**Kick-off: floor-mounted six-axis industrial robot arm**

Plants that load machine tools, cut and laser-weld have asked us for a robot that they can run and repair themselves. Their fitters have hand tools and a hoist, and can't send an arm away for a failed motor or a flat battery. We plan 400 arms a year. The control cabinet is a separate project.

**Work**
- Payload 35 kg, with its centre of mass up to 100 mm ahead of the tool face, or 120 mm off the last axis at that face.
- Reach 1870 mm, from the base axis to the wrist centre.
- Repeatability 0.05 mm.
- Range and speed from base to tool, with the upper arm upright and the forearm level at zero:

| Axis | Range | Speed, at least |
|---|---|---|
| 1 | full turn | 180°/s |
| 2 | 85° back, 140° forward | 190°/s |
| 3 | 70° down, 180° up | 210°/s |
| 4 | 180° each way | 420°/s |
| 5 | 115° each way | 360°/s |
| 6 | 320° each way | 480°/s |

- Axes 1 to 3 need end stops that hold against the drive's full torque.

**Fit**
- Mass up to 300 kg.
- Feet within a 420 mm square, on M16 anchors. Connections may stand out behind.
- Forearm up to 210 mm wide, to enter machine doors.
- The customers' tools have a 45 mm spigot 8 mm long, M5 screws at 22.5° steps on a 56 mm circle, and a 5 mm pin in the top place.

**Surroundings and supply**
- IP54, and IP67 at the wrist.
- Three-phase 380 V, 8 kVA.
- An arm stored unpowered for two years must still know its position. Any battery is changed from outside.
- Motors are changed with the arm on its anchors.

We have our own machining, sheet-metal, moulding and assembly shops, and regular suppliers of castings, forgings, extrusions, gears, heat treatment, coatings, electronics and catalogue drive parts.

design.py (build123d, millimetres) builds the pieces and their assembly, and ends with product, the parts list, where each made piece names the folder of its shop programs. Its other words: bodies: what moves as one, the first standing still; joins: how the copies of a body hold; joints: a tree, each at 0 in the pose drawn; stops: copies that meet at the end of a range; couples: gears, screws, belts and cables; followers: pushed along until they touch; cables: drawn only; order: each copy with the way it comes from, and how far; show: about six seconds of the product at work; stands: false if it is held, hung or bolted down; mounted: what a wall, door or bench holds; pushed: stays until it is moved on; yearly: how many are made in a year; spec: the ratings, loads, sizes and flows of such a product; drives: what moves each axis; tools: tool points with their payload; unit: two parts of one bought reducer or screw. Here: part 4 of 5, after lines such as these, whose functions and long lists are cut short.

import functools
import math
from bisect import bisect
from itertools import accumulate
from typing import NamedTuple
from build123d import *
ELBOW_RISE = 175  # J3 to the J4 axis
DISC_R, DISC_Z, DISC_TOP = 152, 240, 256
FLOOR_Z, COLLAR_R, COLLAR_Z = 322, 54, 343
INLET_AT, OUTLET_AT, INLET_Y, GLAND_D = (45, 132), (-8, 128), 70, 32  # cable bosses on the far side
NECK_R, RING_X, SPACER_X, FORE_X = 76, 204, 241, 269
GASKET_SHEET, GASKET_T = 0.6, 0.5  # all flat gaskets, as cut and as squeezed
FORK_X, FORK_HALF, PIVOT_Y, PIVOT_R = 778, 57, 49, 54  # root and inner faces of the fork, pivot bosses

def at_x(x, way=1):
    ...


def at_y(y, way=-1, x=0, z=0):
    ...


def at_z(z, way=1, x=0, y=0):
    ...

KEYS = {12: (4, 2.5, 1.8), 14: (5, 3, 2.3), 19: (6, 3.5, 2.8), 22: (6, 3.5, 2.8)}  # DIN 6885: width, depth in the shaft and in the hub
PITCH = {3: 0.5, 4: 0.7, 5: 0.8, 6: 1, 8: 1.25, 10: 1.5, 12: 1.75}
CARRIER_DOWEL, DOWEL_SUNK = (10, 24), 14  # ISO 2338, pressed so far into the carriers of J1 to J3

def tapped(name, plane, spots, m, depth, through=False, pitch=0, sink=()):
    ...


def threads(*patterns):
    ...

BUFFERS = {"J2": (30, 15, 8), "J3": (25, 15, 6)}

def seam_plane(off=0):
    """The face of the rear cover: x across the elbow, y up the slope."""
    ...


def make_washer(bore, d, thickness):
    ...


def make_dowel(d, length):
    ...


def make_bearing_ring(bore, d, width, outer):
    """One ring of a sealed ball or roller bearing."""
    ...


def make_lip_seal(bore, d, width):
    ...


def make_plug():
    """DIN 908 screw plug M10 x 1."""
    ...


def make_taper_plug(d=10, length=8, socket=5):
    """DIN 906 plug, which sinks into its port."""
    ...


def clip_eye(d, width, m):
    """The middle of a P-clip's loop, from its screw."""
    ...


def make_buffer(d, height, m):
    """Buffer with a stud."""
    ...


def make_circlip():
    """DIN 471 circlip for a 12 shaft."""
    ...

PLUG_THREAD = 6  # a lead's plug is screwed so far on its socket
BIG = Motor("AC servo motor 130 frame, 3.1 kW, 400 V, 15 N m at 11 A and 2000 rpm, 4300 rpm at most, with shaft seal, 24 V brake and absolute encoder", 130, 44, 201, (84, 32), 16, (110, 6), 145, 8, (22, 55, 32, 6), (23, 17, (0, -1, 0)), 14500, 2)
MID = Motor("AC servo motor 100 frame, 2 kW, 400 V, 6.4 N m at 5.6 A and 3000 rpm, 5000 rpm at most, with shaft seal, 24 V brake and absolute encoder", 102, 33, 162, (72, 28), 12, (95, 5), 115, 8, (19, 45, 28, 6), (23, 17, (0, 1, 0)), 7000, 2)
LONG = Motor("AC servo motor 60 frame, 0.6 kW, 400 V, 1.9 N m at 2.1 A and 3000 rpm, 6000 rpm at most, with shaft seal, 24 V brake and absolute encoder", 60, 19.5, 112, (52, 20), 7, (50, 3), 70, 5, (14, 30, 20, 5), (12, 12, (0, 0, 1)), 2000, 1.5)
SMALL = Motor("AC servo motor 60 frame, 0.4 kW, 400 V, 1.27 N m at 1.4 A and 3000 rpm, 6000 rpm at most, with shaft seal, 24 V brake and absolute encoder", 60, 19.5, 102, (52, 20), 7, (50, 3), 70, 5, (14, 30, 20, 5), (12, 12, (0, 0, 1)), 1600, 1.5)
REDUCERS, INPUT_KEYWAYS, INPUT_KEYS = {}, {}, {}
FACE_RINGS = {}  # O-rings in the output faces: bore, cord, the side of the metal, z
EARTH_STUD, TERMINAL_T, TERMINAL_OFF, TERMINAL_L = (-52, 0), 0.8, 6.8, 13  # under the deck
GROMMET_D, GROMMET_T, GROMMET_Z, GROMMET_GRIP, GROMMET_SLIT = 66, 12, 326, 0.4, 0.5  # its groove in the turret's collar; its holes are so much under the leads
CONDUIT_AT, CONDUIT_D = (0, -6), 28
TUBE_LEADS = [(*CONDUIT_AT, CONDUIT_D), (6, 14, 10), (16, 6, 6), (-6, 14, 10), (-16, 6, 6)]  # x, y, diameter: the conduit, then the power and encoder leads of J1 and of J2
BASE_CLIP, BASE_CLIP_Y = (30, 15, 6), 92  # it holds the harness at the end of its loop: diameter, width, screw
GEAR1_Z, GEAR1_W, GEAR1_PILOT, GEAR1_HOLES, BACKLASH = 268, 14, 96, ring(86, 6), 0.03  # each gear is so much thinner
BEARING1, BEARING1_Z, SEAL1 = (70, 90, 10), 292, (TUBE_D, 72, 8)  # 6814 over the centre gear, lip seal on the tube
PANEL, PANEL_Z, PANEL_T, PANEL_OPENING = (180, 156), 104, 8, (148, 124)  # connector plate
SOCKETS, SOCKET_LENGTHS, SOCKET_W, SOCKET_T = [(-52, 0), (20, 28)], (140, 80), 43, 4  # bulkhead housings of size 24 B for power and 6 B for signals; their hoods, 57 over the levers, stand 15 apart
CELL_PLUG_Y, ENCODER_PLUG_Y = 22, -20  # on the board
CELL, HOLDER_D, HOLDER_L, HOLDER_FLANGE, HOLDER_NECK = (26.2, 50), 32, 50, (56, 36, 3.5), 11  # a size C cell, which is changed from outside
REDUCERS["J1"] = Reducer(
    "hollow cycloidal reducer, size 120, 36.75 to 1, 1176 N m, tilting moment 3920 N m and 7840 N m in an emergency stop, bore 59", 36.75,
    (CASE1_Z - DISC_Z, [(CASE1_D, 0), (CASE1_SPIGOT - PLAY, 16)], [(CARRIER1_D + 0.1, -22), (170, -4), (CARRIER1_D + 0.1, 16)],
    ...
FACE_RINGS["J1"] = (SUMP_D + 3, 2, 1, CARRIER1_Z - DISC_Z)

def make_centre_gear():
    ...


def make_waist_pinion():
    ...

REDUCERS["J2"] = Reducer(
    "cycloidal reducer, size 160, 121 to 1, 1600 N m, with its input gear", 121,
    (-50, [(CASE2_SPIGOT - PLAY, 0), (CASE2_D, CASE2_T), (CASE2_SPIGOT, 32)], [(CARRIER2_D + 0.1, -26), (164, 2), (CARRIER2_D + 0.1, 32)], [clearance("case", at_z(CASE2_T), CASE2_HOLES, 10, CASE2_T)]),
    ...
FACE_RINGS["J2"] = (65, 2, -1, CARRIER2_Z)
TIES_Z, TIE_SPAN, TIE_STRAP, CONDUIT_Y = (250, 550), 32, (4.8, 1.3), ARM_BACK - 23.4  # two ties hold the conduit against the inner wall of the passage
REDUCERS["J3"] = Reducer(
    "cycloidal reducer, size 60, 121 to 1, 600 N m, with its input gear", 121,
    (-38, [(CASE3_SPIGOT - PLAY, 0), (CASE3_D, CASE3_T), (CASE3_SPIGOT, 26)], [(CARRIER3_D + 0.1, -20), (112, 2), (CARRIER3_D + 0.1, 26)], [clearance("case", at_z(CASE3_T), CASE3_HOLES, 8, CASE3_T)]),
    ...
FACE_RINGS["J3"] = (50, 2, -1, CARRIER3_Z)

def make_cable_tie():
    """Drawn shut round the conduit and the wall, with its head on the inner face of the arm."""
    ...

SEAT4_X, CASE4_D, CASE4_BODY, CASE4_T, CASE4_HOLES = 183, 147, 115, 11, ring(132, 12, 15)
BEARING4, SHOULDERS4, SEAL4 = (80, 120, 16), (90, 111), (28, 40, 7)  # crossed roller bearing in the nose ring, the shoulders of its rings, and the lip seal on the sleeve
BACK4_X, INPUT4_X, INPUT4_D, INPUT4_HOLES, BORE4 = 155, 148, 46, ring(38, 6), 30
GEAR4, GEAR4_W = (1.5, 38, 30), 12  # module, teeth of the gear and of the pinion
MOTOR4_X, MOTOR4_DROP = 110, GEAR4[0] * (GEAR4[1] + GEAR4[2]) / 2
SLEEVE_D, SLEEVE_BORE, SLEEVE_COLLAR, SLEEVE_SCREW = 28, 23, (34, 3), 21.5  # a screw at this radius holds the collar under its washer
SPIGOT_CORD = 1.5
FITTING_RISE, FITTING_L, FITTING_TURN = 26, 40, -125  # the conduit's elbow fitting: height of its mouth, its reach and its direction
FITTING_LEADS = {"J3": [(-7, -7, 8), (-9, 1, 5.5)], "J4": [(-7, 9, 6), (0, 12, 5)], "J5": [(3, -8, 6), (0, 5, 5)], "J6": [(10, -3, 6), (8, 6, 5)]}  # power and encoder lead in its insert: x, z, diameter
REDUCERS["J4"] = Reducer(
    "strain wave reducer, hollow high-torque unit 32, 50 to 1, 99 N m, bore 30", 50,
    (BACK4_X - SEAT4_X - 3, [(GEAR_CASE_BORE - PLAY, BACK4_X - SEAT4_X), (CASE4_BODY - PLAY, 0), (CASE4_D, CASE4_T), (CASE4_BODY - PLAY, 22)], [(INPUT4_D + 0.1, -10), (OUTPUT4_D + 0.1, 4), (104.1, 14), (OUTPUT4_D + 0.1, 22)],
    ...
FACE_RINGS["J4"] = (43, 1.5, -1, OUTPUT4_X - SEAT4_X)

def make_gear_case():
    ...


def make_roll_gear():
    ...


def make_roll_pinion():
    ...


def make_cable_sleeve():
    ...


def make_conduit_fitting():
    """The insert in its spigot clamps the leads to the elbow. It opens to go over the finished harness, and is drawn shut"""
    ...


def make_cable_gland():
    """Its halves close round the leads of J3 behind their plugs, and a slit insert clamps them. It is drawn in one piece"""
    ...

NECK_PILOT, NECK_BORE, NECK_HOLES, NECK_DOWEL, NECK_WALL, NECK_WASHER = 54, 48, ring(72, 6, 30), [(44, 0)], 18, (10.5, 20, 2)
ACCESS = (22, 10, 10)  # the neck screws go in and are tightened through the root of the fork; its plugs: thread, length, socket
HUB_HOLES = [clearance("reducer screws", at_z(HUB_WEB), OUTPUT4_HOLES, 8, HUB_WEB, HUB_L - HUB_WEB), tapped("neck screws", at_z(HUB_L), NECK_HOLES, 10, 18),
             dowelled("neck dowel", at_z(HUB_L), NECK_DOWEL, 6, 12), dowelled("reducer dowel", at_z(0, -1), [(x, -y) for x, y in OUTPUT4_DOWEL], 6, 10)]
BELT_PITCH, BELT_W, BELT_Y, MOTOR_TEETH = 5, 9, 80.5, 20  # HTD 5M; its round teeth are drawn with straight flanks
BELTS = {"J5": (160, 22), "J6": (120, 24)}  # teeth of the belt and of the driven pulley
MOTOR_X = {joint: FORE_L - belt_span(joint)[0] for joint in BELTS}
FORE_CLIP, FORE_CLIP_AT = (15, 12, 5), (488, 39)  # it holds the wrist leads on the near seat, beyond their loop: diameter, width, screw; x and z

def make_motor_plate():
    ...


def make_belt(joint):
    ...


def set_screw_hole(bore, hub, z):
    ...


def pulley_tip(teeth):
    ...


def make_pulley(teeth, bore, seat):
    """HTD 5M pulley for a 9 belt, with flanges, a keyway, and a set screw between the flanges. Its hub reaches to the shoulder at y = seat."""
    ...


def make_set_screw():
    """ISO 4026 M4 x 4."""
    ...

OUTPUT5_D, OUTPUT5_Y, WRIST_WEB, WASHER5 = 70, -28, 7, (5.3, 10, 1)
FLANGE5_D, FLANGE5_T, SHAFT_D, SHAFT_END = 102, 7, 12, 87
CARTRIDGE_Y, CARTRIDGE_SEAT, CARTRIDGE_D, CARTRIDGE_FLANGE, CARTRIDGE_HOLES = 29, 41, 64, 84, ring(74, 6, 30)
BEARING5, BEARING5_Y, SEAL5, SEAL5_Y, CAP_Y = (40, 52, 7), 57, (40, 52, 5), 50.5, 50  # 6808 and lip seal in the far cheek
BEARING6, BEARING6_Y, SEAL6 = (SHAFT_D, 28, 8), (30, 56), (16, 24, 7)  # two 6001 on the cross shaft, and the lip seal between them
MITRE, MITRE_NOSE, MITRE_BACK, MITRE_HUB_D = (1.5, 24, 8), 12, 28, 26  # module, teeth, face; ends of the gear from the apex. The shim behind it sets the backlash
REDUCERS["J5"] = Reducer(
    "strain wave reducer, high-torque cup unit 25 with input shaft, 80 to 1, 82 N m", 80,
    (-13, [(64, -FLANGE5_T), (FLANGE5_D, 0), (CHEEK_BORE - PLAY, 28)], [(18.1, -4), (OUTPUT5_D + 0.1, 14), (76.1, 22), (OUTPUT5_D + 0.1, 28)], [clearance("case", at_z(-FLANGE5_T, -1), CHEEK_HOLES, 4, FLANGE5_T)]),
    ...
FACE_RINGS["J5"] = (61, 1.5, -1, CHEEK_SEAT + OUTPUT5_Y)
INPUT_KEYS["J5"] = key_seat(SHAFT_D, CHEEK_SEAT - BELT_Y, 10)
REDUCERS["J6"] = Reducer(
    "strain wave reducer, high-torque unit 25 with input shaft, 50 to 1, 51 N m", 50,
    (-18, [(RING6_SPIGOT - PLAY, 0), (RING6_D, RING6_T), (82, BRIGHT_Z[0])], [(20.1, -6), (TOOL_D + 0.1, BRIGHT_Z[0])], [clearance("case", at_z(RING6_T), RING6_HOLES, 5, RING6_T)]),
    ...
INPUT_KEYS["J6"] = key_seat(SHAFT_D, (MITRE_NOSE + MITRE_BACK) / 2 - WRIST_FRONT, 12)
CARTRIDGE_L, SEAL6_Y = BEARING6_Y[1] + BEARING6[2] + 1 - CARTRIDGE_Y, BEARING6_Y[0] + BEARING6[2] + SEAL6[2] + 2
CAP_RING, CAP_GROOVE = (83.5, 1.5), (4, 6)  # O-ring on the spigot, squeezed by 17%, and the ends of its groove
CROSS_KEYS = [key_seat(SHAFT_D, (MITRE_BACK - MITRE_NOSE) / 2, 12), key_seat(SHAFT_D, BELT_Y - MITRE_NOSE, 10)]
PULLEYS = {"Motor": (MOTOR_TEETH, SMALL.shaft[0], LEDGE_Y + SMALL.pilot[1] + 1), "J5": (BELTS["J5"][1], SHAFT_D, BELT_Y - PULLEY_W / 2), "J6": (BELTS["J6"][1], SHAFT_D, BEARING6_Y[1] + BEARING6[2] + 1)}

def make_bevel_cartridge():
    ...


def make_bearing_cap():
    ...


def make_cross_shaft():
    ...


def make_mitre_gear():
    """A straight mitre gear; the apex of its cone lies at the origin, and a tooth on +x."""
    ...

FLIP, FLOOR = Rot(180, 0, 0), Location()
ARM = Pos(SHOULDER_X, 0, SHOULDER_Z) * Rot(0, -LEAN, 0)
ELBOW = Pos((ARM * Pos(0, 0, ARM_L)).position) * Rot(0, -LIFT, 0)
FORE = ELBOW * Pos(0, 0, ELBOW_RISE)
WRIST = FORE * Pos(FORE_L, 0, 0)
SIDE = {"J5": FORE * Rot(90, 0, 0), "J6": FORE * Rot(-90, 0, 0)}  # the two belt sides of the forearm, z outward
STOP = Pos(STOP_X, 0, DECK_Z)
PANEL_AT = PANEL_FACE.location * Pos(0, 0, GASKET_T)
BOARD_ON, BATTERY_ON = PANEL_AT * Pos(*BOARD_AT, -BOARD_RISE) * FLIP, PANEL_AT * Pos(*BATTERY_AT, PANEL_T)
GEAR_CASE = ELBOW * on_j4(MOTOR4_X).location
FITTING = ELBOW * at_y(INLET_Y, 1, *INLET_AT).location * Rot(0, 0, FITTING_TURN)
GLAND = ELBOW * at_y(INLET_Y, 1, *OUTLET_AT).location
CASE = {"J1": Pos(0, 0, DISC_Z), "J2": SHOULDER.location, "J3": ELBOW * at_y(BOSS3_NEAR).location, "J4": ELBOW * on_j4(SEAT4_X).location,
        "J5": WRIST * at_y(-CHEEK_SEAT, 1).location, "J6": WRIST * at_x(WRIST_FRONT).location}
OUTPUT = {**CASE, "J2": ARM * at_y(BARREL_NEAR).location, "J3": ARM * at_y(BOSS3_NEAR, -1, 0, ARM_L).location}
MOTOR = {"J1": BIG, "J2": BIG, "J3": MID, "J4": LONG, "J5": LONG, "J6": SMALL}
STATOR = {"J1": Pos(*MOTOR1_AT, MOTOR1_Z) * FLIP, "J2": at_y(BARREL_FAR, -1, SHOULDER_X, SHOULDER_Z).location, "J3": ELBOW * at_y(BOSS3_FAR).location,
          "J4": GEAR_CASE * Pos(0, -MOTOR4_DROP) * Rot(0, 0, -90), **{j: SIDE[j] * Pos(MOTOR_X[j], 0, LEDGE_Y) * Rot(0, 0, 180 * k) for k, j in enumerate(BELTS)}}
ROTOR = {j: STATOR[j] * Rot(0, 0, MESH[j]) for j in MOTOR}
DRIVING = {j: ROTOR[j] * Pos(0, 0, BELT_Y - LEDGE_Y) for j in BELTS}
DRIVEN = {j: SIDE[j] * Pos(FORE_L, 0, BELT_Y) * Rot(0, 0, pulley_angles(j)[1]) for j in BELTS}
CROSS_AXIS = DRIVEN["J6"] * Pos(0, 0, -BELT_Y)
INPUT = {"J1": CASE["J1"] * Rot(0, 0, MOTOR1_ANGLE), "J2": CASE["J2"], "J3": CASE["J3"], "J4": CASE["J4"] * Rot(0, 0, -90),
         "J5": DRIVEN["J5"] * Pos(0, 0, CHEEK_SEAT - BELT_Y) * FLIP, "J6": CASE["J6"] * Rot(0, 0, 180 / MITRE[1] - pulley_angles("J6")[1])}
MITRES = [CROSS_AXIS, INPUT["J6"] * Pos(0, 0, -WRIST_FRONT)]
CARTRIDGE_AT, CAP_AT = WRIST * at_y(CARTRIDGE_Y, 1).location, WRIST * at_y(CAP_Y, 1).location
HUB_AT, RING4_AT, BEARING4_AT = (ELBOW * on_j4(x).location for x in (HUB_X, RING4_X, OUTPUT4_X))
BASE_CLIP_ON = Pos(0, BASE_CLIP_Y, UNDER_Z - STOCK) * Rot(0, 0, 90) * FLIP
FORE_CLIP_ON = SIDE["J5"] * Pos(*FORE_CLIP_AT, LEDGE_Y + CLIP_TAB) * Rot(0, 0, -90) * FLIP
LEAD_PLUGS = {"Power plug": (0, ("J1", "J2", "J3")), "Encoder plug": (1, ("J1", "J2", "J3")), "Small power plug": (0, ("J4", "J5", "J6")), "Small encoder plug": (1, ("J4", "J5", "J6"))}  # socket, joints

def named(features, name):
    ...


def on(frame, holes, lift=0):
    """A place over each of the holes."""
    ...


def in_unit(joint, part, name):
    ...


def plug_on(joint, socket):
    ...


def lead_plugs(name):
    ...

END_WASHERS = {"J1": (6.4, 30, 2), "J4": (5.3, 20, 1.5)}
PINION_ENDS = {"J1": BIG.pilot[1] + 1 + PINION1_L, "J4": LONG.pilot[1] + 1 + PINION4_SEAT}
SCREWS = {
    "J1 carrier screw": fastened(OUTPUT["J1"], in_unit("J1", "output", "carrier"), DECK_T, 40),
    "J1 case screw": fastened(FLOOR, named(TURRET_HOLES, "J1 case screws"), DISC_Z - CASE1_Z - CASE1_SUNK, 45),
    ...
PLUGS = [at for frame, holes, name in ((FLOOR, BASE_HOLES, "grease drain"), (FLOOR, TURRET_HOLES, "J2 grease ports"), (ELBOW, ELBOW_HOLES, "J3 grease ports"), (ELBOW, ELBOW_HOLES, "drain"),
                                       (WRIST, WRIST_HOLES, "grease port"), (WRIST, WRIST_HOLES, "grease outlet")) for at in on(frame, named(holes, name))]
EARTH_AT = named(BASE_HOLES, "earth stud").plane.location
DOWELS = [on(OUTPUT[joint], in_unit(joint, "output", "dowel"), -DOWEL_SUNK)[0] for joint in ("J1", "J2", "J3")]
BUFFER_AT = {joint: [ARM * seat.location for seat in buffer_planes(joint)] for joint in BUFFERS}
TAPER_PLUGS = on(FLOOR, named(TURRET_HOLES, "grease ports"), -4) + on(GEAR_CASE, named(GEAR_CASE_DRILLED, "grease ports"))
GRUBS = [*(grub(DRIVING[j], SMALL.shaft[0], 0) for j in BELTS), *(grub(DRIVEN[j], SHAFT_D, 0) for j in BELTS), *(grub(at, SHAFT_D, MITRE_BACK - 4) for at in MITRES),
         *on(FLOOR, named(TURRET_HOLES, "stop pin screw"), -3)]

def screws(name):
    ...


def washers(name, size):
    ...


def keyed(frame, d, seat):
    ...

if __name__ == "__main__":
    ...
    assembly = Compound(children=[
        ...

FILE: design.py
        keyed(ROTOR["J6"], SMALL.shaft[0], SMALL.key),  # Wrist motor key-1
        *lead_plugs("Power plug"),  # Power plug
        *lead_plugs("Encoder plug"),  # Encoder plug
        *lead_plugs("Small power plug"),  # Small power plug
        *lead_plugs("Small encoder plug"),  # Small encoder plug
        INPUT["J1"] * Pos(0, 0, GEAR1_Z - DISC_Z) * make_centre_gear(),  # Centre gear-1
        Pos(0, 0, BEARING1_Z) * make_bearing_ring(*BEARING1, True),  # Gear bearing outer ring-1
        Pos(0, 0, BEARING1_Z) * make_bearing_ring(*BEARING1, False),  # Gear bearing inner ring-1
        Pos(0, 0, BEARING1_Z + BEARING1[2] + 12) * FLIP * make_lip_seal(*SEAL1),  # Tube seal-1
        ROTOR["J1"] * Pos(0, 0, BIG.pilot[1] + 1) * make_waist_pinion(),  # Waist pinion-1

        ROTOR["J1"] * Pos(0, 0, PINION_ENDS["J1"]) * make_washer(*END_WASHERS["J1"]),  # J1 end washer-1
        *[at * make_buffer(*BUFFERS["J2"]) for at in BUFFER_AT["J2"]],  # Shoulder buffer
        *[at * make_buffer(*BUFFERS["J3"]) for at in BUFFER_AT["J3"]],  # Elbow buffer
        *[ARM * Pos(0, 0, z) * make_cable_tie() for z in TIES_Z],  # Cable tie
        GEAR_CASE * make_gear_case(),  # Gear case-1
        GEAR_CASE * make_cable_sleeve(),  # Cable sleeve-1
        GEAR_CASE * Pos(0, SLEEVE_SCREW, -1) * make_washer(4.3, 12, 1),  # Sleeve washer-1
        INPUT["J4"] * Pos(0, 0, INPUT4_X - SEAT4_X - GEAR4_W) * make_roll_gear(),  # Roll gear-1
        ROTOR["J4"] * Pos(0, 0, LONG.pilot[1] + 1) * make_roll_pinion(),  # Roll pinion-1
        ROTOR["J4"] * Pos(0, 0, PINION_ENDS["J4"]) * make_washer(*END_WASHERS["J4"]),  # J4 end washer-1
        FITTING * make_conduit_fitting(),  # Conduit fitting-1
        GLAND * make_cable_gland(),  # Cable gland-1
        *[STATOR[j] * make_motor_plate() for j in BELTS],  # Motor plate
        *washers("Motor plate screw", WASHER5),  # Motor plate washer
        *washers("J5 output screw", WASHER5),  # J5 output washer
        *washers("Neck screw", NECK_WASHER),  # Neck washer
        *[DRIVING[j] * make_pulley(*PULLEYS["Motor"]) for j in BELTS],  # Motor pulley
        DRIVEN["J5"] * make_pulley(*PULLEYS["J5"]),  # J5 pulley-1
        DRIVEN["J6"] * make_pulley(*PULLEYS["J6"]),  # J6 pulley-1
        SIDE["J5"] * Pos(MOTOR_X["J5"], 0, BELT_Y) * make_belt("J5"),  # J5 belt-1
        SIDE["J6"] * Pos(MOTOR_X["J6"], 0, BELT_Y) * make_belt("J6"),  # J6 belt-1
        CARTRIDGE_AT * make_bevel_cartridge(),  # Bevel cartridge-1
        CAP_AT * make_bearing_cap(),  # Bearing cap-1
        WRIST * at_y(BEARING5_Y, 1).location * make_bearing_ring(*BEARING5, True),  # Wrist bearing outer ring-1
        WRIST * at_y(BEARING5_Y, 1).location * make_bearing_ring(*BEARING5, False),  # Wrist bearing inner ring-1
        WRIST * at_y(SEAL5_Y + SEAL5[2]).location * make_lip_seal(*SEAL5),  # Wrist seal-1
        CROSS_AXIS * Pos(0, 0, MITRE_NOSE) * make_cross_shaft(),  # Cross shaft-1
        CROSS_AXIS * Pos(0, 0, SEAL6_Y) * FLIP * make_lip_seal(*SEAL6),  # Shaft seal-1
        *[CROSS_AXIS * Pos(0, 0, y) * make_bearing_ring(*BEARING6, True) for y in BEARING6_Y],  # Shaft bearing outer ring
        *[CROSS_AXIS * Pos(0, 0, y) * make_bearing_ring(*BEARING6, False) for y in BEARING6_Y],  # Shaft bearing inner ring
        *[CROSS_AXIS * Pos(0, 0, y) * make_circlip() for y in (BEARING6_Y[0] - 1, BEARING6_Y[1] + BEARING6[2])],  # Circlip
        CROSS_AXIS * Pos(0, 0, MITRE_BACK) * make_washer(SHAFT_D + 0.05, 18, 1),  # Shim-1
        *[at * make_mitre_gear() for at in MITRES],  # Mitre gear
        *[keyed(at, SHAFT_D, seat) for at, seat in ((CROSS_AXIS * Pos(0, 0, MITRE_NOSE), CROSS_KEYS[0]), (INPUT["J6"], INPUT_KEYS["J6"]))],  # Mitre key
        *[keyed(at, SHAFT_D, seat) for at, seat in ((INPUT["J5"], INPUT_KEYS["J5"]), (CROSS_AXIS * Pos(0, 0, MITRE_NOSE), CROSS_KEYS[1]))],  # Pulley key
        *[at * make_set_screw() for at in GRUBS],  # Set screw
        *[at * make_washer(10.2, 14, 1) for at in PLUGS],  # Sealing ring
        *[at * Pos(0, 0, 1) * make_plug() for at in PLUGS],  # Grease plug
        *[at * make_taper_plug() for at in TAPER_PLUGS],  # Taper plug
        *[FORE * at_x(FORK_X).location * Pos(spot) * make_taper_plug(*ACCESS) for spot in NECK_HOLES],  # Access plug
        *[at * make_dowel(*CARRIER_DOWEL) for at in DOWELS],  # Carrier dowel
        on(HUB_AT, named(HUB_HOLES, "neck dowel"), -12)[0] * make_dowel(6, 35),  # Neck dowel-1
        on(HUB_AT, named(HUB_HOLES, "reducer dowel"), -10)[0] * make_dowel(6, 20),  # Hub dowel-1
        on(OUTPUT["J5"], in_unit("J5", "output", "dowel"), -8)[0] * make_dowel(5, 14),  # Wrist dowel-1
        on(OUTPUT["J6"], in_unit("J6", "output", "dowel"), -7)[0] * make_dowel(4, 16),  # Flange dowel-1
        *screws("J1 carrier screw"),  # J1 carrier screw
        *screws("J1 case screw"),  # J1 case screw
        *screws("Centre gear screw"),  # Centre gear screw
        *screws("Stop block screw"),  # Stop block screw
        *screws("Bottom plate screw"),  # Bottom plate screw
        *screws("Connector plate screw"),  # Connector plate screw
        *screws("Connector screw"),  # Connector screw
        *screws("Board screw"),  # Board screw
        *screws("Battery screw"),  # Battery screw
        *screws("Earth screw"),  # Earth screw
        *screws("Harness clip screw"),  # Harness clip screw
        *screws("J1 motor screw"),  # J1 motor screw
        *screws("J1 end screw"),  # J1 end screw
        *screws("J2 case screw"),  # J2 case screw
        *screws("J2 motor screw"),  # J2 motor screw
        *screws("J2 end screw"),  # J2 end screw
        *screws("J2 carrier screw"),  # J2 carrier screw
        *screws("J3 carrier screw"),  # J3 carrier screw
        *screws("J3 case screw"),  # J3 case screw
        *screws("J3 motor screw"),  # J3 motor screw
        *screws("J3 end screw"),  # J3 end screw
        *screws("J4 case screw"),  # J4 case screw
        *screws("Roll gear screw"),  # Roll gear screw
        *screws("Gear case screw"),  # Gear case screw
        *screws("Sleeve screw"),  # Sleeve screw
        *screws("J4 motor screw"),  # J4 motor screw
        *screws("J4 end screw"),  # J4 end screw
        *screws("Elbow cover screw"),  # Elbow cover screw
        *screws("Fitting screw"),  # Fitting screw
        *screws("Hub screw"),  # Hub screw
        *screws("Neck screw"),  # Neck screw
        *screws("Lead clip screw"),  # Lead clip screw
        *screws("J5 case screw"),  # J5 case screw
        *screws("Cap screw"),  # Cap screw
        *screws("J5 output screw"),  # J5 output screw
        *screws("Cartridge screw"),  # Cartridge screw
        *screws("J6 case screw"),  # J6 case screw
        *screws("Flange screw"),  # Flange screw
        *screws("Wrist motor screw"),  # Wrist motor screw
        *screws("Motor plate screw"),  # Motor plate screw
        *screws("Side cover screw"),  # Side cover screw
    ])


# ================================================================ product
WHITE, BLUE, BLACK = "#eeeef2 paint", "#4d5a6b paint", "#202124 paint"
PAINTED_SCREWS = ("J2 case screw", "J2 carrier screw", "J3 case screw", "J3 carrier screw", "Elbow cover screw", "Side cover screw")
BATTERY_CAP = "screw cap with contact plate, of a sealed panel holder for size C"
MOTOR_NAMES = {"Main motor": BIG, "Elbow motor": MID, "Roll motor": LONG, "Bend motor": LONG, "Wrist motor": SMALL}
MOTOR_COPY = {"J1": ("Main motor", 1), "J2": ("Main motor", 2), "J3": ("Elbow motor", 1), "J4": ("Roll motor", 1), "J5": ("Bend motor", 1), "J6": ("Wrist motor", 1)}
# The A356 castings come from the foundry heat treated to T6, which is no step of their routes
STEEL, GEAR_STEEL, ALLOY, CAST_ALLOY, PLATE_STEEL, NITRILE = "steel C45", "case-hardening steel 16MnCr5", "aluminium 6061-T6", "aluminium A356", "mild steel S235", "rubber NBR"
MADE = {
    "Base": ("cast iron", BLUE), "Turret": ("ductile iron", WHITE), "Upper arm": ("ductile iron", WHITE), "Elbow housing": (CAST_ALLOY, WHITE), "Elbow cover": (CAST_ALLOY, WHITE),
    "Nose ring": (ALLOY, WHITE), "Bearing retainer": (STEEL, "bright steel"), "Forearm hub": (STEEL, "bright steel"), "Tube liner": ("acetal (POM)", "white plastic"),
    "Forearm spacer": (ALLOY, WHITE), "Forearm": (CAST_ALLOY, WHITE), "Side cover": (CAST_ALLOY, WHITE), "Wrist body": (CAST_ALLOY, WHITE),
    "Tool flange": ("alloy steel 42CrMo4", "nickel"), "Cable tube": (STEEL, "bright steel"), "Stop block": (STEEL, BLUE), "Stop lever": (STEEL, "blackened steel"), "Stop pin": ("alloy steel 42CrMo4", WHITE),
    "Connector plate": (ALLOY, BLUE), "Bottom plate": (PLATE_STEEL, "zinc steel"), "Motor plate": (PLATE_STEEL, "zinc steel"), "Gear case": (ALLOY, "aluminium"), "Cable sleeve": ("acetal (POM)", "white plastic"),
    "Centre gear": (GEAR_STEEL, "steel"), "Waist pinion": (GEAR_STEEL, "steel"), "Roll gear": (GEAR_STEEL, "steel"), "Roll pinion": (GEAR_STEEL, "steel"),
    "Bevel cartridge": (STEEL, "bright steel"), "Bearing cap": (ALLOY, "aluminium"), "Cross shaft": ("alloy steel 42CrMo4", "bright steel"),
    "Cable grommet": (NITRILE, "black rubber"), "Bottom gasket": (NITRILE, "black rubber"),
    "Connector gasket": (NITRILE, "black rubber"), "Elbow gasket": (NITRILE, "#d8d8dc rubber"), "Side gasket": (NITRILE, "#d8d8dc rubber"), "Battery board": ("FR4", "green plastic"),
}


def bought(name, material, finish, grams, *tapped_holes, **more):
    return {"bought": name, "material": material, "finish": finish, "grams": grams, **({"threads": threads(*tapped_holes)} if tapped_holes else {}), **more}


def stud(d, length, pitch=0):
    return [{"male": True, "d": d, "pitch": pitch or PITCH[d], "from": [0, 0, 0], "to": [0, 0, -length]}]


def socket_thread(m, socket):
    seat = m.plug_seat(socket)
    return [{"male": True, "d": m.socket[socket], "pitch": 1, "from": spot(seat.location, 0, 0, PLUG_THREAD), "to": spot(seat.location, 0, 0, 0)}]


def motor_pieces(name, m):
    width, length = KEYS[m.shaft[0]][0], m.shaft[2]
    return {f"{name} stator": bought(m.name, "steel", BLACK, round(0.58 * m.grams)), f"{name} rotor": bought(m.name, "steel", "bright steel", round(0.24 * m.grams), m.end),
            f"{name} brake": bought(m.name, "steel", BLACK, round(0.15 * m.grams), threads=socket_thread(m, 0)),
            f"{name} encoder": bought(m.name, "aluminium", BLACK, round(0.03 * m.grams), threads=socket_thread(m, 1)), f"{name} key": key_piece(width, length)}


def plug_piece(name, rating):
    socket, joints = LEAD_PLUGS[name]
    d = MOTOR[joints[0]].socket[socket]
    return bought(f"keyed round plug M{d}, {rating}", "zinc", "nickel", round(d ** 3 / 100), tapped("nut", at_z(0, -1), [(0, 0)], d, PLUG_THREAD, pitch=1))


def seal_piece(size, grams):
    return bought("rotary shaft seal {} x {} x {}, type A, nbr".format(*size), NITRILE, "black rubber", grams)


def key_piece(width, length):
    return bought(f"parallel key DIN6885 A {width} x {width} x {length}, steel C45", STEEL, "bright steel", round(width * width * length * 0.0075, 1))


def o_ring_piece(bore, cord, *_):
    return {"bought": f"ORING {bore}x{cord}"}


def reducer_pieces(joint, finish):
    r = REDUCERS[joint]
    parts = zip(("case", "output", "input"), (r.case, r.output, r.input), (finish, finish if finish == WHITE else "bright steel", "bright steel"), r.grams)
    return {**{f"{joint} reducer {name}": bought(r.name, "steel", look, grams, *(h for h in part[3] if h.pitch)) for name, part, look, grams in parts},
            f"{joint} O-ring": o_ring_piece(*r.o_ring), **({f"{joint} face O-ring": o_ring_piece(*FACE_RINGS[joint])} if joint in FACE_RINGS else {})}


def bearing_pieces(name, number, size, grams):
    unit = f"deep groove ball bearing {number}-2RS, {size[0]} x {size[1]} x {size[2]}"
    return {f"{name} outer ring": bought(unit, "bearing steel", "ground steel", round(0.65 * grams)), f"{name} inner ring": bought(unit, "bearing steel", "ground steel", round(0.35 * grams))}


def pulley_piece(teeth, bore, _):
    return bought(f"timing pulley HTD 5M, {teeth} teeth, for a 9 belt, bore {bore} with keyway", "aluminium", "aluminium", round(0.065 * teeth * teeth), set_screw_hole(bore, 2 * pulley_tip(teeth), 0))


def each(name, *numbers):
    """The copies of a piece with these numbers; all copies of a screw if none is given."""
    return [f"{name}-{n}" for n in numbers or range(1, len(SCREWS[name][2]) + 1)]


def one(*names):
    return [f"{name}-1" for name in names]


def under(name):
    """The washers under a set of screws."""
    return [copy.replace("screw", "washer") for copy in each(name)]


def plugged(*joints):
    """The power and the encoder plug of these motors."""
    return [f"{name}-{served.index(joint) + 1}" for joint in joints for name, (_, served) in LEAD_PLUGS.items() if joint in served]


def every(*names):
    return [copy for name in names for copy in each(name)]


def half(name, joint):
    """The copies on one belt side of the forearm."""
    count = len(SCREWS[name.replace("washer", "screw")][2]) // 2
    return each(name, *(k + 1 + count * (joint == "J6") for k in range(count)))


def motor(joint, *parts):
    name, number = MOTOR_COPY[joint]
    return [f"{name} {part}-{number}" for part in parts or ("stator", "brake", "encoder")]


def spot(frame, *point):
    return [round(v, 3) for v in (frame * Pos(*point)).position]


def aim(frame, *way):
    return [round(v, 6) for v in (frame * Pos(*(way or (0, 0, 1)))).position - frame.position]


def hinge(name, on_body, moves, frame, way=(0, 0, 1), **more):
    return {"name": name, "type": "hinge", "on": on_body, "moves": moves, "at": spot(frame, 0, 0, 0), "axis": aim(frame, *way), **more}


def put(copies, frame=None, travel=0, way=1):
    """A step: the copies come along the z of the frame, from its upper side or, with way -1, from its lower one."""
    return {"put": [copies] if isinstance(copies, str) else copies, **({"from": aim(frame, 0, 0, way), "travel": travel} if frame else {})}


def screw_in(name, travel=0, copies=None):
    _, length, places = SCREWS[name]
    return put(copies or each(name), places[int(copies[0].split("-")[-1]) - 1 if copies else 0], travel or length + 15)


def group(name, *steps):
    return {"group": name, "steps": list(steps)}


def motor_unit(joint):
    """The first steps of a motor's group: the motor as sold, its O-ring if it closes a grease chamber, and its key."""
    seal = [] if joint in BELTS else [put(motor(joint, "O-ring"), STATOR[joint], 60)]
    return [put(motor(joint, "stator", "rotor", "brake", "encoder")), *seal, put(motor(joint, "key"), ROTOR[joint] * Rot(0, 90, 0), 80)]


def face_ring(joint):
    return put(f"{joint} face O-ring-1", OUTPUT[joint], 20, -FACE_RINGS[joint][2])


def reducer(joint, *parts):
    return [f"{joint} reducer {part}-1" for part in parts or ("case", "output", "input")]


def plugs(*numbers):
    return [put(each(name, *numbers), PLUGS[numbers[0] - 1], 20) for name in ("Sealing ring", "Grease plug")]


def plug_in(joint):
    return put(plugged(joint), plug_on(joint, 0), 20)


def wrist_drive(joint, n):
    return [group(f"{joint} motor", *motor_unit(joint), plug_in(joint), put(f"Motor plate-{n}", STATOR[joint], 40), screw_in("Wrist motor screw", 135, half("Wrist motor screw", joint)),
                  put(f"Motor pulley-{n}", STATOR[joint], 30), put(f"Set screw-{n}", GRUBS[n - 1], 50)),
            put(f"@{joint} motor", SIDE[joint], 170), put(half("Motor plate washer", joint), SIDE[joint], 40), screw_in("Motor plate screw", 50, half("Motor plate screw", joint)),
            put(f"{joint} pulley-1", SIDE[joint], 30), put(f"Set screw-{n + 2}", GRUBS[n + 1], 20),
            {"put": [f"{joint} belt-1"], "in_place": "wound"}]  # an endless belt, slipped on with the motor slid toward the wrist, and tensioned before the plate's screws are tightened


def side_cover(joint, n):
    return [put(f"Side gasket-{n}", SIDE[joint], 30), put(f"Side cover-{n}", SIDE[joint], 30), screw_in("Side cover screw", 40, half("Side cover screw", joint))]


UP, ALONG, ACROSS = FLOOR, FORE * Rot(0, 90, 0), SIDE["J5"]
HATCH_ON = ELBOW * seam_plane().location
# The cap screws are class 12.9, and all screws are tightened to torque with thread locker; those whose heads lie on aluminium without a washer, as class 8.8.
# Sealant goes on the taper plugs, on the screws that end in grease, and on the joint faces of the nose ring and the spacer.
# The harness is made and tested on a bench. Its plugs pass the liner, the gland's tapped hole and the sleeve one at a time; the gland is split, and the grommet and the inserts are slit.
# It is drawn in, and the gear chambers are greased, before the covers go on. These are no steps of the list
ORDER = [
    group("turret",
          put("Turret-1"), put("Stop pin-1", UP, 40, -1), put("Set screw-7", GRUBS[6], 20), *plugs(2, 3), put("Tube seal-1", UP, 110, -1),
          group("J1 reducer", put(reducer("J1")), put("Carrier dowel-1", DOWELS[0], 30), put("J1 O-ring-1", UP, 50), face_ring("J1"), put("Centre gear-1", UP, 20), screw_in("Centre gear screw", 50), put(one("Gear bearing outer ring", "Gear bearing inner ring"), UP, 20)),
          put("@J1 reducer", UP, 110, -1), screw_in("J1 case screw", 80), put(each("Taper plug", 1, 2, 3), UP, 40)),
    group("waist", put("Base-1"), put("Cable tube-1", UP, 40), put("Tube liner-1", UP, 340, -1), put("@turret", UP, 170), screw_in("J1 carrier screw", 230),
          put("Earth terminal-1", UP, 190, -1), screw_in("Earth screw", 190), put("Harness clip-1", UP, 190, -1), screw_in("Harness clip screw", 190),
          {"put": ["Cable grommet-1"], "in_place": "opened"},  # it is opened round the leads, and squeezed into its groove
          put("Bottom gasket-1", UP, 20, -1), put("Bottom plate-1", UP, 20, -1), screw_in("Bottom plate screw")),
    put("@waist"), *plugs(1),
    put("Stop lever-1", STOP * Rot(0, -90, 0), 90), put("Stop block-1", UP, 60), screw_in("Stop block screw"), put("Pivot screw-1", UP, 70),
    group("J1 motor", *motor_unit("J1"), put("Waist pinion-1", ROTOR["J1"], 60), put("J1 end washer-1", ROTOR["J1"], 10), screw_in("J1 end screw")),
    put("@J1 motor", UP, 400), screw_in("J1 motor screw", 330), plug_in("J1"),
    group("J2 reducer", put(reducer("J2", "case", "output")), put("Carrier dowel-2", DOWELS[1], 30), put("J2 O-ring-1", CASE["J2"], 60, -1), face_ring("J2")), put("@J2 reducer", CASE["J2"], 180), screw_in("J2 case screw", 140),
    group("J2 motor", *motor_unit("J2"), put(reducer("J2", "input"), ROTOR["J2"], 60), screw_in("J2 end screw")),
    put("@J2 motor", STATOR["J2"], 280, -1), screw_in("J2 motor screw", 260), plug_in("J2"),
    group("upper arm", put("Upper arm-1"),
          *(put(f"{name} buffer-{k + 1}", at, 20) for name, joint in (("Shoulder", "J2"), ("Elbow", "J3")) for k, at in enumerate(BUFFER_AT[joint])),
          {"put": each("Cable tie", 1, 2), "in_place": "tied"}),  # looped here, and drawn shut once the conduit is through
    put("@upper arm", CASE["J2"], 130), screw_in("J2 carrier screw", 160),
    group("elbow",
          put("Elbow housing-1"), *plugs(4, 5), *plugs(6),
          group("J3 reducer", put(reducer("J3", "case", "output")), put("Carrier dowel-3", DOWELS[2], 30), put("J3 O-ring-1", CASE["J3"], 50, -1), face_ring("J3")), put("@J3 reducer", CASE["J3"], 80), screw_in("J3 case screw", 60),
          group("J4 reducer", put(reducer("J4")), put("J4 O-ring-1", CASE["J4"], 50, -1), face_ring("J4"), put("Spigot O-ring-1", CASE["J4"], 20, -1),
                put("Roll gear-1", CASE["J4"], 20, -1), screw_in("Roll gear screw")),
          put("@J4 reducer", CASE["J4"], 90), put("Nose ring-1", ALONG, 30),
          group("hub", put("Forearm hub-1"), put("Sleeve seal-1", ALONG, 20, -1), put("Hub dowel-1", ALONG, 20, -1), put("Neck dowel-1", ALONG, 30),
                put(one("Roll bearing outer ring", "Roll bearing inner ring"), ALONG, 40, -1)),
          put("@hub", ALONG, 50), put("Bearing retainer-1", ALONG, 60), screw_in("J4 case screw", 100), screw_in("Hub screw", 90),
          {"put": ["Gear case-1"], "path": [aim(ELBOW, -108, 0, 0), aim(HATCH_ON, 0, 0, 160)]}, screw_in("Gear case screw", 70),
          put("Cable sleeve-1", GEAR_CASE, 250, -1), put("Sleeve washer-1", GEAR_CASE, 120, -1), screw_in("Sleeve screw", 120), put(each("Taper plug", 4, 5), GEAR_CASE, 150, -1),
          group("J4 motor", *motor_unit("J4"), plug_in("J4"), put("Roll pinion-1", ROTOR["J4"], 40), put("J4 end washer-1", ROTOR["J4"], 20), screw_in("J4 end screw")),
          {"put": ["@J4 motor"], "path": [aim(ELBOW, -42, 0, 0), aim(HATCH_ON, 0, 0, 220)]}, screw_in("J4 motor screw", 230),
          group("J3 motor", *motor_unit("J3"), put(reducer("J3", "input"), ROTOR["J3"], 50), screw_in("J3 end screw")),
          put("@J3 motor", STATOR["J3"], 170, -1), screw_in("J3 motor screw", 220), plug_in("J3"),
          put("Conduit fitting-1", FITTING, 30), screw_in("Fitting screw", 60), put("Cable gland-1", GLAND, 30)),
    put("@elbow", CASE["J3"], 60, -1), screw_in("J3 carrier screw", 160),
    put("Forearm spacer-1", ALONG, 50), put("Forearm-1", ALONG, 30),
    put(under("Neck screw"), ALONG, 700), screw_in("Neck screw", 750), put(each("Access plug", *range(1, len(NECK_HOLES) + 1)), ALONG, 210),
    put("Wrist body-1", ALONG, 130), *plugs(7), *plugs(8),
    group("J5 reducer", put(reducer("J5")), put("J5 O-ring-1", CASE["J5"], 40), face_ring("J5"), put("Wrist dowel-1", CASE["J5"], 20), put("Pulley key-1", INPUT["J5"] * Rot(0, 90, 0), 60)),
    put("@J5 reducer", ACROSS, 70), screw_in("J5 case screw", 40), put(under("J5 output screw"), CASE["J5"], 110), screw_in("J5 output screw", 130),
    group("cartridge",
          put("Bevel cartridge-1"), put("Spigot O-ring-2", CROSS_AXIS, 20, -1), put("Shaft seal-1", CROSS_AXIS, 30, -1), put("Cross shaft-1", CROSS_AXIS, 70),
          put(["Shaft bearing outer ring-1", "Shaft bearing inner ring-1"], CROSS_AXIS, 40, -1), put(["Shaft bearing outer ring-2", "Shaft bearing inner ring-2"], CROSS_AXIS, 40),
          {"put": each("Circlip", 1, 2), "in_place": "opened"}, put("Shim-1", CROSS_AXIS, 25, -1), put(["Mitre key-1", "Pulley key-2"], CROSS_AXIS * Rot(0, 90, 0), 50),
          put("Mitre gear-1", CROSS_AXIS, 25, -1), put("Set screw-5", GRUBS[4], 40)),
    put("@cartridge", CROSS_AXIS, 90), screw_in("Cartridge screw", 60),
    group("cap", put("Bearing cap-1"), put(one("Wrist bearing outer ring", "Wrist bearing inner ring"), CAP_AT, 25, -1), put("Wrist seal-1", CAP_AT, 15, -1),
          {"put": ["Cap O-ring-1"], "in_place": "opened"}),  # stretched over the spigot
    put("@cap", CAP_AT, 50), screw_in("Cap screw", 40),
    group("J6 reducer", put(reducer("J6", "case", "race", "output", "input")), put("J6 O-ring-1", CASE["J6"], 70, -1), put("Mitre key-2", INPUT["J6"] * Rot(0, 90, 0), 60),
          put("Mitre gear-2", CASE["J6"], 25, -1), put("Set screw-6", GRUBS[5], 50)),
    put("@J6 reducer", ALONG, 70), screw_in("J6 case screw", 60), put("Flange dowel-1", ALONG, 25), put("Tool flange-1", ALONG, 20), screw_in("Flange screw", 40),
    put("Lead clip-1", ACROSS, 50), screw_in("Lead clip screw", 40), *wrist_drive("J5", 1), *wrist_drive("J6", 2), *side_cover("J5", 1), *side_cover("J6", 2),
    put("Elbow gasket-1", HATCH_ON, 60), put("Elbow cover-1", HATCH_ON, 60), screw_in("Elbow cover screw", 50),
    group("connector plate",
          put("Connector plate-1"), put(one("Flange gasket", "Signal gasket"), PANEL_AT, 10), put(one("Connector", "Signal connector"), PANEL_AT, 25), screw_in("Connector screw", 40),
          put(each("Standoff", 1, 2, 3, 4), BOARD_ON, 20), put("Battery board-1", BOARD_ON, 20), screw_in("Board screw"), put("Battery holder-1", PANEL_AT, 70), screw_in("Battery screw", 30)),
    put("Connector gasket-1", PANEL_AT, 20), put("@connector plate", PANEL_AT, 60), screw_in("Connector plate screw", 45), put("Battery-1", PANEL_AT, 70), put(one("Battery cap", "Battery contact"), PANEL_AT, 20),
]


def cable(d, *way, first=None, last=None, finish="black rubber"):
    """A cable through places on the links, each (body, frame, point); it leaves along first and arrives along last."""
    points = [Vector(spot(frame, *point)) for _, frame, point in way]
    legs = [b - a for a, b in zip(points, points[1:])]
    turns = [Vector(first or legs[0]), *(a / a.dot(a) + b / b.dot(b) for a, b in zip(legs, legs[1:])), Vector(last or legs[-1])]
    return {"d": d, "finish": finish, "through": [[body, [round(v, 1) for v in p], [round(v, 3) for v in t.normalized()]] for (body, _, _), p, t in zip(way, points, turns)]}


def via(body, frame, *points):
    return [(body, frame, point) for point in points]


def beside(way, side, u, v):
    """The points of a lead in a bundle: u and v from the bundle's way, with u along side at its start."""
    points, side, out = [Vector(point) for point in way], Vector(side), []
    for k, point in enumerate(points):
        along = (points[min(k + 1, len(points) - 1)] - points[max(k - 1, 0)]).normalized()
        side = (side - along * side.dot(along)).normalized()
        out.append(tuple(point + side * u + side.cross(along) * v))
    return out


def lead(joint, socket, body, d, *way, first):
    """A lead that ends in the power (0) or the encoder (1) plug of a motor."""
    plug = plug_on(joint, socket)
    return cable(d, *way, (body, plug, (0, 0, 2 * MOTOR[joint].socket[socket])), first=first, last=aim(plug, 0, 0, -1))

def back_of(socket, height):
    return ("base", PANEL_AT, (SOCKETS[socket][0], SOCKETS[socket][1] + height, PANEL_T + GASKET_T - 14))


def riser(socket, height, u, v):
    """From the back of the power (0) or the signal (1) connector, through the clip and round the loop, into the liner; u and v from the middle of the bundle."""
    y, z = -SOCKETS[socket][0], PANEL_Z + SOCKETS[socket][1] + height
    loop = beside(BASE_LOOP, (1, 0, 0), u, v)[::-1]
    return [back_of(socket, height), *via("base", FLOOR, (-175, 0.85 * y + 8, z - 4), *loop[:-1]), ("turret", FLOOR, loop[-1])]


def turret_lead(joint, socket, height, u, v, *points):
    x, y, d = TUBE_LEADS[1 + 2 * (joint == "J2") + socket]
    return lead(joint, socket, "turret", d, *riser(socket, height, u, v), *via("turret", FLOOR, (x, y, GROMMET_Z - 10), (x, y, COLLAR_Z), *points), first=INWARD)


def inlet(joint, socket):
    """The diameter of a lead, and its way through the insert of the conduit's fitting."""
    x, z, d = FITTING_LEADS[joint][socket]
    return d, *via("elbow", ELBOW, *((INLET_AT[0] + x, INLET_Y + y, INLET_AT[1] + z) for y in (6, -8)))


def elbow_lead(joint, socket, *points):
    return lead(joint, socket, "elbow", *inlet(joint, socket), *via("elbow", ELBOW, *points), first=aim(ELBOW, 0, -1, 0))


def wrist_lead(joint, socket, u, v, bend, *points):
    """From the conduit's fitting by a bend to the sleeve of J4, at u and v from its axis, then round the loop and through the clip to a wrist motor."""
    loop = beside(FORE_LOOP, (0, 1, 0), u, -v)
    elbow = via("elbow", ELBOW, bend, *((x, u, ELBOW_RISE + v) for x in (MOTOR4_X - 4, SEAT4_X)))
    return lead(joint, socket, "forearm", *inlet(joint, socket), *elbow, *via("forearm", FORE, *loop, *points), first=aim(ELBOW, 0, -1, 0))


# Electrics. The cabinet, which is left out, takes 380 V three-phase at 8 kVA. It holds the six servo drives, the 24 V supply and the stop circuit;
# its stop button drops the two contactors of the drives and the brake rail.
#   Motor rails: 540 V link, PWM, fused in the cabinet. J1 and J2 11 A rated and 30 A peak, on 4 x 2.5 mm2; J3 5.6 A and 16 A, on 4 x 1.5; J4 and J5 2.1 A and 6.5 A, J6 1.4 A and 4.2 A, on 4 x 0.75.
#   The motors are wound for 1.35, 1.15 and 0.9 N m/A: at their top speeds they induce 351, 348 and 327 V, of the 382 V that the link gives.
#   Brake rail: 24 V, 3.6 A in all (J1 and J2 0.9 A, J3 0.7 A, J4 to J6 0.35 A), one relay output for each brake, on a pair in its motor's power lead.
#   Each motor has a module of the power connector: three contacts of 40 A for its phases and two of 10 A for its brake, all for 830 V.
#   Encoder rail: 5 V, 0.9 A, from the drives, with one RS-485 pair each for position and winding temperature, through 24 contacts of the signal connector and each motor's encoder lead.
#   Backup rail: 3.6 V, 0.4 mA, from the cell through the fuse and diode of the battery board, joined to the encoder leads behind the signal connector; it keeps the turn counts.
#   The cell lasts 2.4 years unpowered, and the board's capacitor holds the rail for 10 minutes while it is changed.
#   Earth: the green lead bonds the power connector to the stud in the base, and the pad outside takes the floor's strap. The fourth core of each power lead earths its motor and the link that carries it.
#   The upper arm and the wrist hold no terminal, and are bonded through their reducers.
# J1 and J2 have their own leads through the cable tube. Those of J3 to J6 run together in the conduit, and part inside the elbow.
# These eight are not drawn inside the conduit, and in the base they are drawn as two bundles, 14 and 10 across
# All are torsion cable for 360 degrees a metre. J1 twists 600 of their length, from the grommet to the clip in the base, and J4 580, from the fitting to the clip in the forearm.
INWARD = aim(PANEL_AT, 0, 0, -1)
BASE_LOOP = [(0, 0, 280), (0, 0, 215), (0, 0, 150), (22, -22, 88), (80, -24, 58), (118, 30, 66), (98, 84, 108), (56, 110, 144),
             *(spot(BASE_CLIP_ON * Pos(clip_eye(*BASE_CLIP)), 0, y, 0) for y in (12, -12)), (-62, 98, 140), (-112, 60, 118)]
FORE_LOOP = [(FORE_X - 5, 0, 0), (305, 6, 3), (345, 34, 6), (378, 24, -32), (410, -18, -36), (442, -42, -4), *(spot(FORE.inverse() * FORE_CLIP_ON * Pos(clip_eye(*FORE_CLIP)), 0, y, 0) for y in (9, -7))]
CABLES = [
    cable(CONDUIT_D, *via("turret", FLOOR, (*CONDUIT_AT, GROMMET_Z - 12), (*CONDUIT_AT, COLLAR_Z), (-7, -16, 384), (-17, -48, 420), (-9, -116, 436)),
          *via("upper arm", FLOOR, (48, -184, 463), (97, -205, 496), (120, -199, 548)), *via("upper arm", ARM, (-9, -180, 125), *((0, CONDUIT_Y, z + off) for z in TIES_Z for off in (-20, 20)), (-2, -184, 665)),
          *via("upper arm", FLOOR, (44, -198, 1222), (64, -205, 1288), (97, -198, 1334), (131, -165, 1369)), *via("elbow", FLOOR, (151, -115, 1379), (161, -45, 1367), (162, 30, 1345), (135, 82, 1345)),
          ("elbow", FITTING, (FITTING_L, 0, FITTING_RISE)), first=(0, 0, 1), last=aim(FITTING, -1, 0, 0)),
    *(cable(d, *riser(socket, height, u, v), ("turret", FLOOR, (x, CONDUIT_AT[1], GROMMET_Z - 12)), first=INWARD, last=(0, 0, 1))
      for d, socket, height, u, v, x in ((14, 0, -25, -4.5, -6, -5.5), (10, 1, -14, 7.5, -6.5, 7))),
    turret_lead("J1", 0, 5, 5, 4, (-4, 16, 380), (-41, 32, 401), (-72, 62, 416), (-86, 130, 426), (-80, 188, 450), (-74, 204, 482), (-69, 190, 510)),
    turret_lead("J1", 1, -2, 12, 0, (7, 12, 388), (-14, 20, 408), (-41, 32, 414), (-70, 58, 432), (-90, 120, 470), (-86, 179, 518), (-72, 178, 544)),
    turret_lead("J2", 0, 25, -5, 6.2, (-16, 19, 372), (-41, 32, 387), (-66, 64, 392), (-72, 130, 392), (-44, 186, 390), (20, 202, 388), (62, 204, 408)),
    turret_lead("J2", 1, 10, -12, 1.5, (-23, 13, 363), (-41, 32, 374), (-66, 66, 378), (-72, 140, 378), (-44, 212, 382), (20, 240, 396), (64, 242, 422)),
    elbow_lead("J3", 0, (32, 43, 125), (15, 35, 124), (-2, 43, 124), (-8, INLET_Y - 8, 124), (-8, INLET_Y + 26, 124), (-22, 140, 120), (-54, 168, 96)),
    elbow_lead("J3", 1, (30, 45, 133), (14, 38, 133), (-2, 45, 132), (-8, INLET_Y - 8, 132), (-8, INLET_Y + 26, 132), (-20, 156, 126), (-52, 198, 92)),
    elbow_lead("J4", 0, (44, 44, 142), (66, 26, 153), (75, 10, 161), (68, -4, 163)),
    elbow_lead("J4", 1, (45, 40, 152), (38, 17, 162)),
    wrist_lead("J5", 0, 3.1, -3.1, (70, 32, 146), (509, -42, 13)),
    wrist_lead("J5", 1, 3.1, 3.1, (66, 32, 164), (511, -34, 20)),
    wrist_lead("J6", 0, -3.1, -3.1, (76, 33, 146), (536, -32, 42), (604, 0, 40), (665, 30, 41), (691, 33, 22)),
    wrist_lead("J6", 1, -3.1, 3.1, (72, 32, 158), (530, -28, 45), (600, 0, 46), (669, 18, 46), (699, 15, 16)),
    cable(4, *via("base", BOARD_ON, (0, ENCODER_PLUG_Y, 8), (0, ENCODER_PLUG_Y, 20), (-14, -32, 38), (-31, -40, 22)), back_of(1, -18), first=INWARD, last=aim(PANEL_AT)),
    cable(3.6, back_of(0, 44), *via("base", FLOOR, (-170, 40, 148), (-125, 10, 146), (-80, 0, 134)), ("base", EARTH_AT, (-TERMINAL_OFF, 0, TERMINAL_L)), first=INWARD, last=(0, 0, 1), finish="green plastic"),
    *(cable(1.6, *via("base", BATTERY_ON, (x, -4, -HOLDER_L), (x + 12, -7, -HOLDER_L - 14)), *via("base", BOARD_ON, (x - 6, CELL_PLUG_Y, 36), (x, CELL_PLUG_Y, 8)), first=INWARD, last=aim(PANEL_AT), finish=f"{colour} plastic")
      for x, colour in ((-1, "red"), (1, "black"))),
]

product = {
    "name": "Six-axis industrial robot arm, 35 kg payload, 1870 mm reach",
    "yearly": 400,
    "pieces": {
        **{name: {"folder": name.lower().replace(" ", "_"), "material": material, "finish": finish} for name, (material, finish) in MADE.items()},
        **{name: piece for joint, finish in zip(REDUCERS, (BLUE, WHITE, WHITE, "bright steel", "bright steel", "blackened steel")) for name, piece in reducer_pieces(joint, finish).items()},
        "J6 reducer race": bought(REDUCERS["J6"].name, "bearing steel", "bright steel", 240),
        **{name: piece for unit, m in MOTOR_NAMES.items() for name, piece in motor_pieces(unit, m).items()},
        **bearing_pieces("Gear bearing", 6814, BEARING1, 135), **bearing_pieces("Wrist bearing", 6808, BEARING5, 33),
        **{f"Roll bearing {side} ring": bought("crossed roller bearing {} x {} x {}, split outer ring, 42.1 kN, sealed".format(*BEARING4), "bearing steel", "ground steel", grams) for side, grams in (("outer", 402), ("inner", 298))},
        "Shaft bearing outer ring": {"bought": "BEARING 6001"}, "Shaft bearing inner ring": {"bought": "BEARING 6001"},
        **{f"{name} O-ring": o_ring_piece(MOTOR_NAMES[name].pilot[0], MOTOR_NAMES[name].cord) for name in ("Main motor", "Elbow motor", "Roll motor")},
        "Spigot O-ring": o_ring_piece(CARTRIDGE_D, SPIGOT_CORD), "Cap O-ring": o_ring_piece(*CAP_RING),
        "Sealing ring": bought("sealing ring DIN7603 A 10 x 14 x 1, copper", "copper", "copper", 0.6), "Shim": bought("shim ring DIN988 12 x 18 x 1", "steel", "bright steel", 1.1),
        "Sleeve washer": bought("large washer ISO7093 M4, 4.3 x 12 x 1", "steel", "zinc steel", 0.8), "Earth terminal": bought("bare ring terminal 2.5 mm2, M5", "copper", "tin", 1.2),
        "Cable tie": bought("cable tie 4.8 x 200, nylon, 220 N", "PA6", "white plastic", 1.2, flexible=True),
        "Tube seal": seal_piece(SEAL1, 24), "Sleeve seal": seal_piece(SEAL4, 9), "Wrist seal": seal_piece(SEAL5, 7), "Shaft seal": seal_piece(SEAL6, 3),
        **{f"{name} pulley": pulley_piece(*size) for name, size in PULLEYS.items()},
        **{f"{j} belt": bought(f"timing belt round-tooth 5 mm, 9 wide, endless, {teeth * BELT_PITCH} long, {teeth} teeth", "rubber", "black rubber", round(0.15 * teeth), flexible=True) for j, (teeth, _) in BELTS.items()},
        "Mitre gear": bought("mitre gear module 1.5, 24 teeth, hardened and ground, bore 12 with keyway", GEAR_STEEL, "ground steel", 65, set_screw_hole(SHAFT_D, MITRE_HUB_D, MITRE_BACK - 4)),
        "Mitre key": key_piece(4, 12), "Pulley key": key_piece(4, 10), "Set screw": {"bought": "ISO4026 M4x4"},
        "Circlip": bought("external retaining clip for a 12 shaft, 1 thick", "spring steel", "blackened spring steel", 0.5),
        "Carrier dowel": {"bought": "ISO2338 {}x{}".format(*CARRIER_DOWEL)}, "Neck dowel": {"bought": "ISO2338 6x35"}, "Hub dowel": {"bought": "ISO2338 6x20"}, "Wrist dowel": {"bought": "ISO2338 5x14"}, "Flange dowel": {"bought": "ISO2338 4x16"},
        "Motor plate washer": {"bought": "ISO7089 M5"}, "J5 output washer": {"bought": "ISO7089 M5"}, "Neck washer": {"bought": "ISO7089 M10"},
        **{f"{j} end washer": bought("mudguard washer {} x {} x {}".format(*size), "steel", "zinc steel", round(size[1] ** 2 * size[2] * 0.006)) for j, size in END_WASHERS.items()},
        "Pivot screw": bought("shoulder screw ISO 7379 12 x 30, M10", "steel", "blackened steel", 52, threads=stud(10, 16)),
        "Grease plug": bought("screw plug DIN908 M10x1, steel, hexagon socket 5", "steel", "zinc steel", 7, threads=stud(10, 8, 1)),
        "Taper plug": bought("taper plug DIN906 M10x1, steel, hexagon socket 5", "steel", "zinc steel", 4, threads=stud(10, 8, 1)),
        "Access plug": bought("taper screw plug DIN906 M22x1.5, steel, hexagon socket 10", "steel", WHITE, 25, threads=stud(*ACCESS[:2], 1.5)),
        **{name: bought(f"polyurethane buffer {d} x {h}, 92 Shore A, stud M{m}", "TPU", "#d8d8dc rubber", round(d * d * h / 600), threads=stud(m, 1.5 * m))
           for name, (d, h, m) in zip(("Shoulder buffer", "Elbow buffer"), BUFFERS.values())},
        **{name: bought(f"harness clamp for a bundle of {d}, steel band {width} wide with a bonded cushion, M{m}", "steel", "zinc steel", round(0.045 * d * width)) for name, (d, width, m) in (("Harness clip", BASE_CLIP), ("Lead clip", FORE_CLIP))},
        **{name: plug_piece(name, rating) for name, rating in zip(LEAD_PLUGS, ("6 poles, 630 V 30 A", "8 poles, screened", "6 poles, 630 V 12 A", "8 poles, screened"))},
        "Connector": bought("heavy-duty bulkhead connector, size 24 B, with code pins and six modules of 3 x 40 A and 4 x 10 A, 830 V", "aluminium", "grey paint", 330),
        "Signal connector": bought("heavy-duty bulkhead connector, size 6 B, with an insert of 24 x 10 A, 250 V", "aluminium", "grey paint", 130),
        **{name: bought(f"flat gasket for a size {size} B bulkhead housing, nbr", NITRILE, "black rubber", 1) for name, size in (("Flange gasket", 24), ("Signal gasket", 6))},
        "Standoff": bought("aluminium round spacer M3 x 10, plain, outside 6", "aluminium", "aluminium", 0.55),
        "Battery": bought("lithium thionyl chloride cell 3.6 V 8.5 Ah, size C, with fuse", "steel", "green plastic", 52),
        "Battery holder": bought("sealed panel holder for a size C cell, with plug lead", "PA6", "black plastic", 22,
                                 threads=[{"male": True, "d": HOLDER_D, "pitch": 1.5, "from": [0, 0, HOLDER_NECK], "to": [0, 0, HOLDER_FLANGE[2]]}]),
        "Battery contact": bought(BATTERY_CAP, "brass", "nickel", 3),
        "Battery cap": bought(BATTERY_CAP, "PA6", "black plastic", 7, tapped("cap", at_z(HOLDER_FLANGE[2] + 1, -1), [(0, 0)], HOLDER_D, HOLDER_NECK - HOLDER_FLANGE[2] - 1, pitch=1.5)),
        "Conduit fitting": bought("split, flanged elbow fitting for a 28 conduit, with a slit strain-relief insert for eight leads, IP66", "PA6", "black plastic", 45),
        "Cable gland": bought("split cable gland M32 x 1.5 for leads with plugs, IP54, with a slit two-hole insert", "PA6", "black plastic", 26, threads=stud(GLAND_D, 10, 1.5)),
        **{name: {"bought": f"ISO4762 M{m}x{length}", "finish": WHITE if name in PAINTED_SCREWS else "blackened steel"} for name, (m, length, _) in SCREWS.items()},
    },
    "bodies": {
        "base": one("Base"),
        "stop lever": one("Stop lever"),
        "turret": one("Turret", "Stop pin", "Cable grommet", "Tube seal", "Gear bearing outer ring", "J1 reducer case", "J1 O-ring", "J2 reducer case", "J2 O-ring") + motor("J1") + motor("J2") + each("Taper plug", 1, 2, 3)
                  + each("Main motor O-ring", 1, 2) + each("Grease plug", 2, 3) + each("Sealing ring", 2, 3) + each("Set screw", 7) + plugged("J1", "J2")
                  + every("J1 case screw", "J1 motor screw", "J2 case screw", "J2 motor screw"),
        "J1 gear": one("J1 reducer input", "Centre gear", "Gear bearing inner ring") + every("Centre gear screw"),
        "J1 rotor": motor("J1", "rotor", "key") + one("Waist pinion", "J1 end washer", "J1 end screw"),
        "upper arm": one("Upper arm", "J2 reducer output", "J3 reducer output", "J2 face O-ring", "J3 face O-ring") + each("Shoulder buffer", 1, 2) + each("Elbow buffer", 1, 2) + each("Cable tie", 1, 2)
                     + each("Carrier dowel", 2, 3) + every("J2 carrier screw", "J3 carrier screw"),
        "J2 rotor": motor("J2", "rotor", "key") + one("J2 reducer input", "J2 end screw"),
        "elbow": one("Elbow housing", "Elbow cover", "Elbow gasket", "J3 reducer case", "J3 O-ring", "J4 reducer case", "J4 O-ring", "Gear case", "Cable sleeve", "Conduit fitting", "Cable gland")
                 + one("Elbow motor O-ring", "Roll motor O-ring", "Spigot O-ring", "Sleeve washer", "Sleeve screw") + each("Grease plug", 4, 5, 6) + each("Sealing ring", 4, 5, 6)
                 + one("Nose ring", "Bearing retainer", "Roll bearing outer ring") + each("Taper plug", 4, 5) + plugged("J3", "J4")
                 + motor("J3") + motor("J4") + every("J3 case screw", "J3 motor screw", "J4 case screw", "Gear case screw", "J4 motor screw", "Elbow cover screw", "Fitting screw"),
        "J3 rotor": motor("J3", "rotor", "key") + one("J3 reducer input", "J3 end screw"),
        "J4 gear": one("J4 reducer input", "Roll gear") + every("Roll gear screw"),
        "J4 rotor": motor("J4", "rotor", "key") + one("Roll pinion", "J4 end washer", "J4 end screw"),
        "forearm": one("Forearm", "Forearm hub", "Forearm spacer", "Neck dowel", "J4 reducer output", "J5 reducer case", "J5 O-ring", "Bearing cap", "Wrist bearing outer ring", "Wrist seal", "J5 belt", "J6 belt")
                   + one("J4 face O-ring", "Cap O-ring") + motor("J5") + motor("J6") + each("Motor plate", 1, 2) + each("Side cover", 1, 2) + each("Side gasket", 1, 2) + each("Motor plate washer", *range(1, 9))
                   + one("Roll bearing inner ring", "Sleeve seal", "Hub dowel", "Lead clip") + under("Neck screw") + each("Access plug", *range(1, len(NECK_HOLES) + 1)) + plugged("J5", "J6")
                   + every("Hub screw", "Neck screw", "Lead clip screw", "J5 case screw", "Cap screw", "Wrist motor screw", "Motor plate screw", "Side cover screw"),
        "J5 rotor": motor("J5", "rotor", "key") + ["Motor pulley-1", "Set screw-1"],
        "J6 rotor": motor("J6", "rotor", "key") + ["Motor pulley-2", "Set screw-2"],
        "J5 input": one("J5 reducer input", "J5 pulley", "Pulley key") + ["Set screw-3"],
        "wrist": one("Wrist body", "J5 reducer output", "Bevel cartridge", "Wrist bearing inner ring", "J6 reducer case", "J6 reducer race", "J6 O-ring") + each("Shaft bearing outer ring", 1, 2)
                 + each("Grease plug", 7, 8) + each("Sealing ring", 7, 8) + ["Spigot O-ring-2"] + one("J5 face O-ring", "Wrist dowel", "Shaft seal") + under("J5 output screw") + every("J5 output screw", "Cartridge screw", "J6 case screw"),
        "cross shaft": one("Cross shaft", "J6 pulley", "Mitre gear", "Mitre key", "Shim") + ["Pulley key-2"] + each("Set screw", 4, 5) + each("Shaft bearing inner ring", 1, 2) + each("Circlip", 1, 2),
        "J6 input": ["J6 reducer input-1", "Mitre gear-2", "Mitre key-2", "Set screw-6"],
        "flange": one("Tool flange", "J6 reducer output", "Flange dowel") + every("Flange screw"),
    },
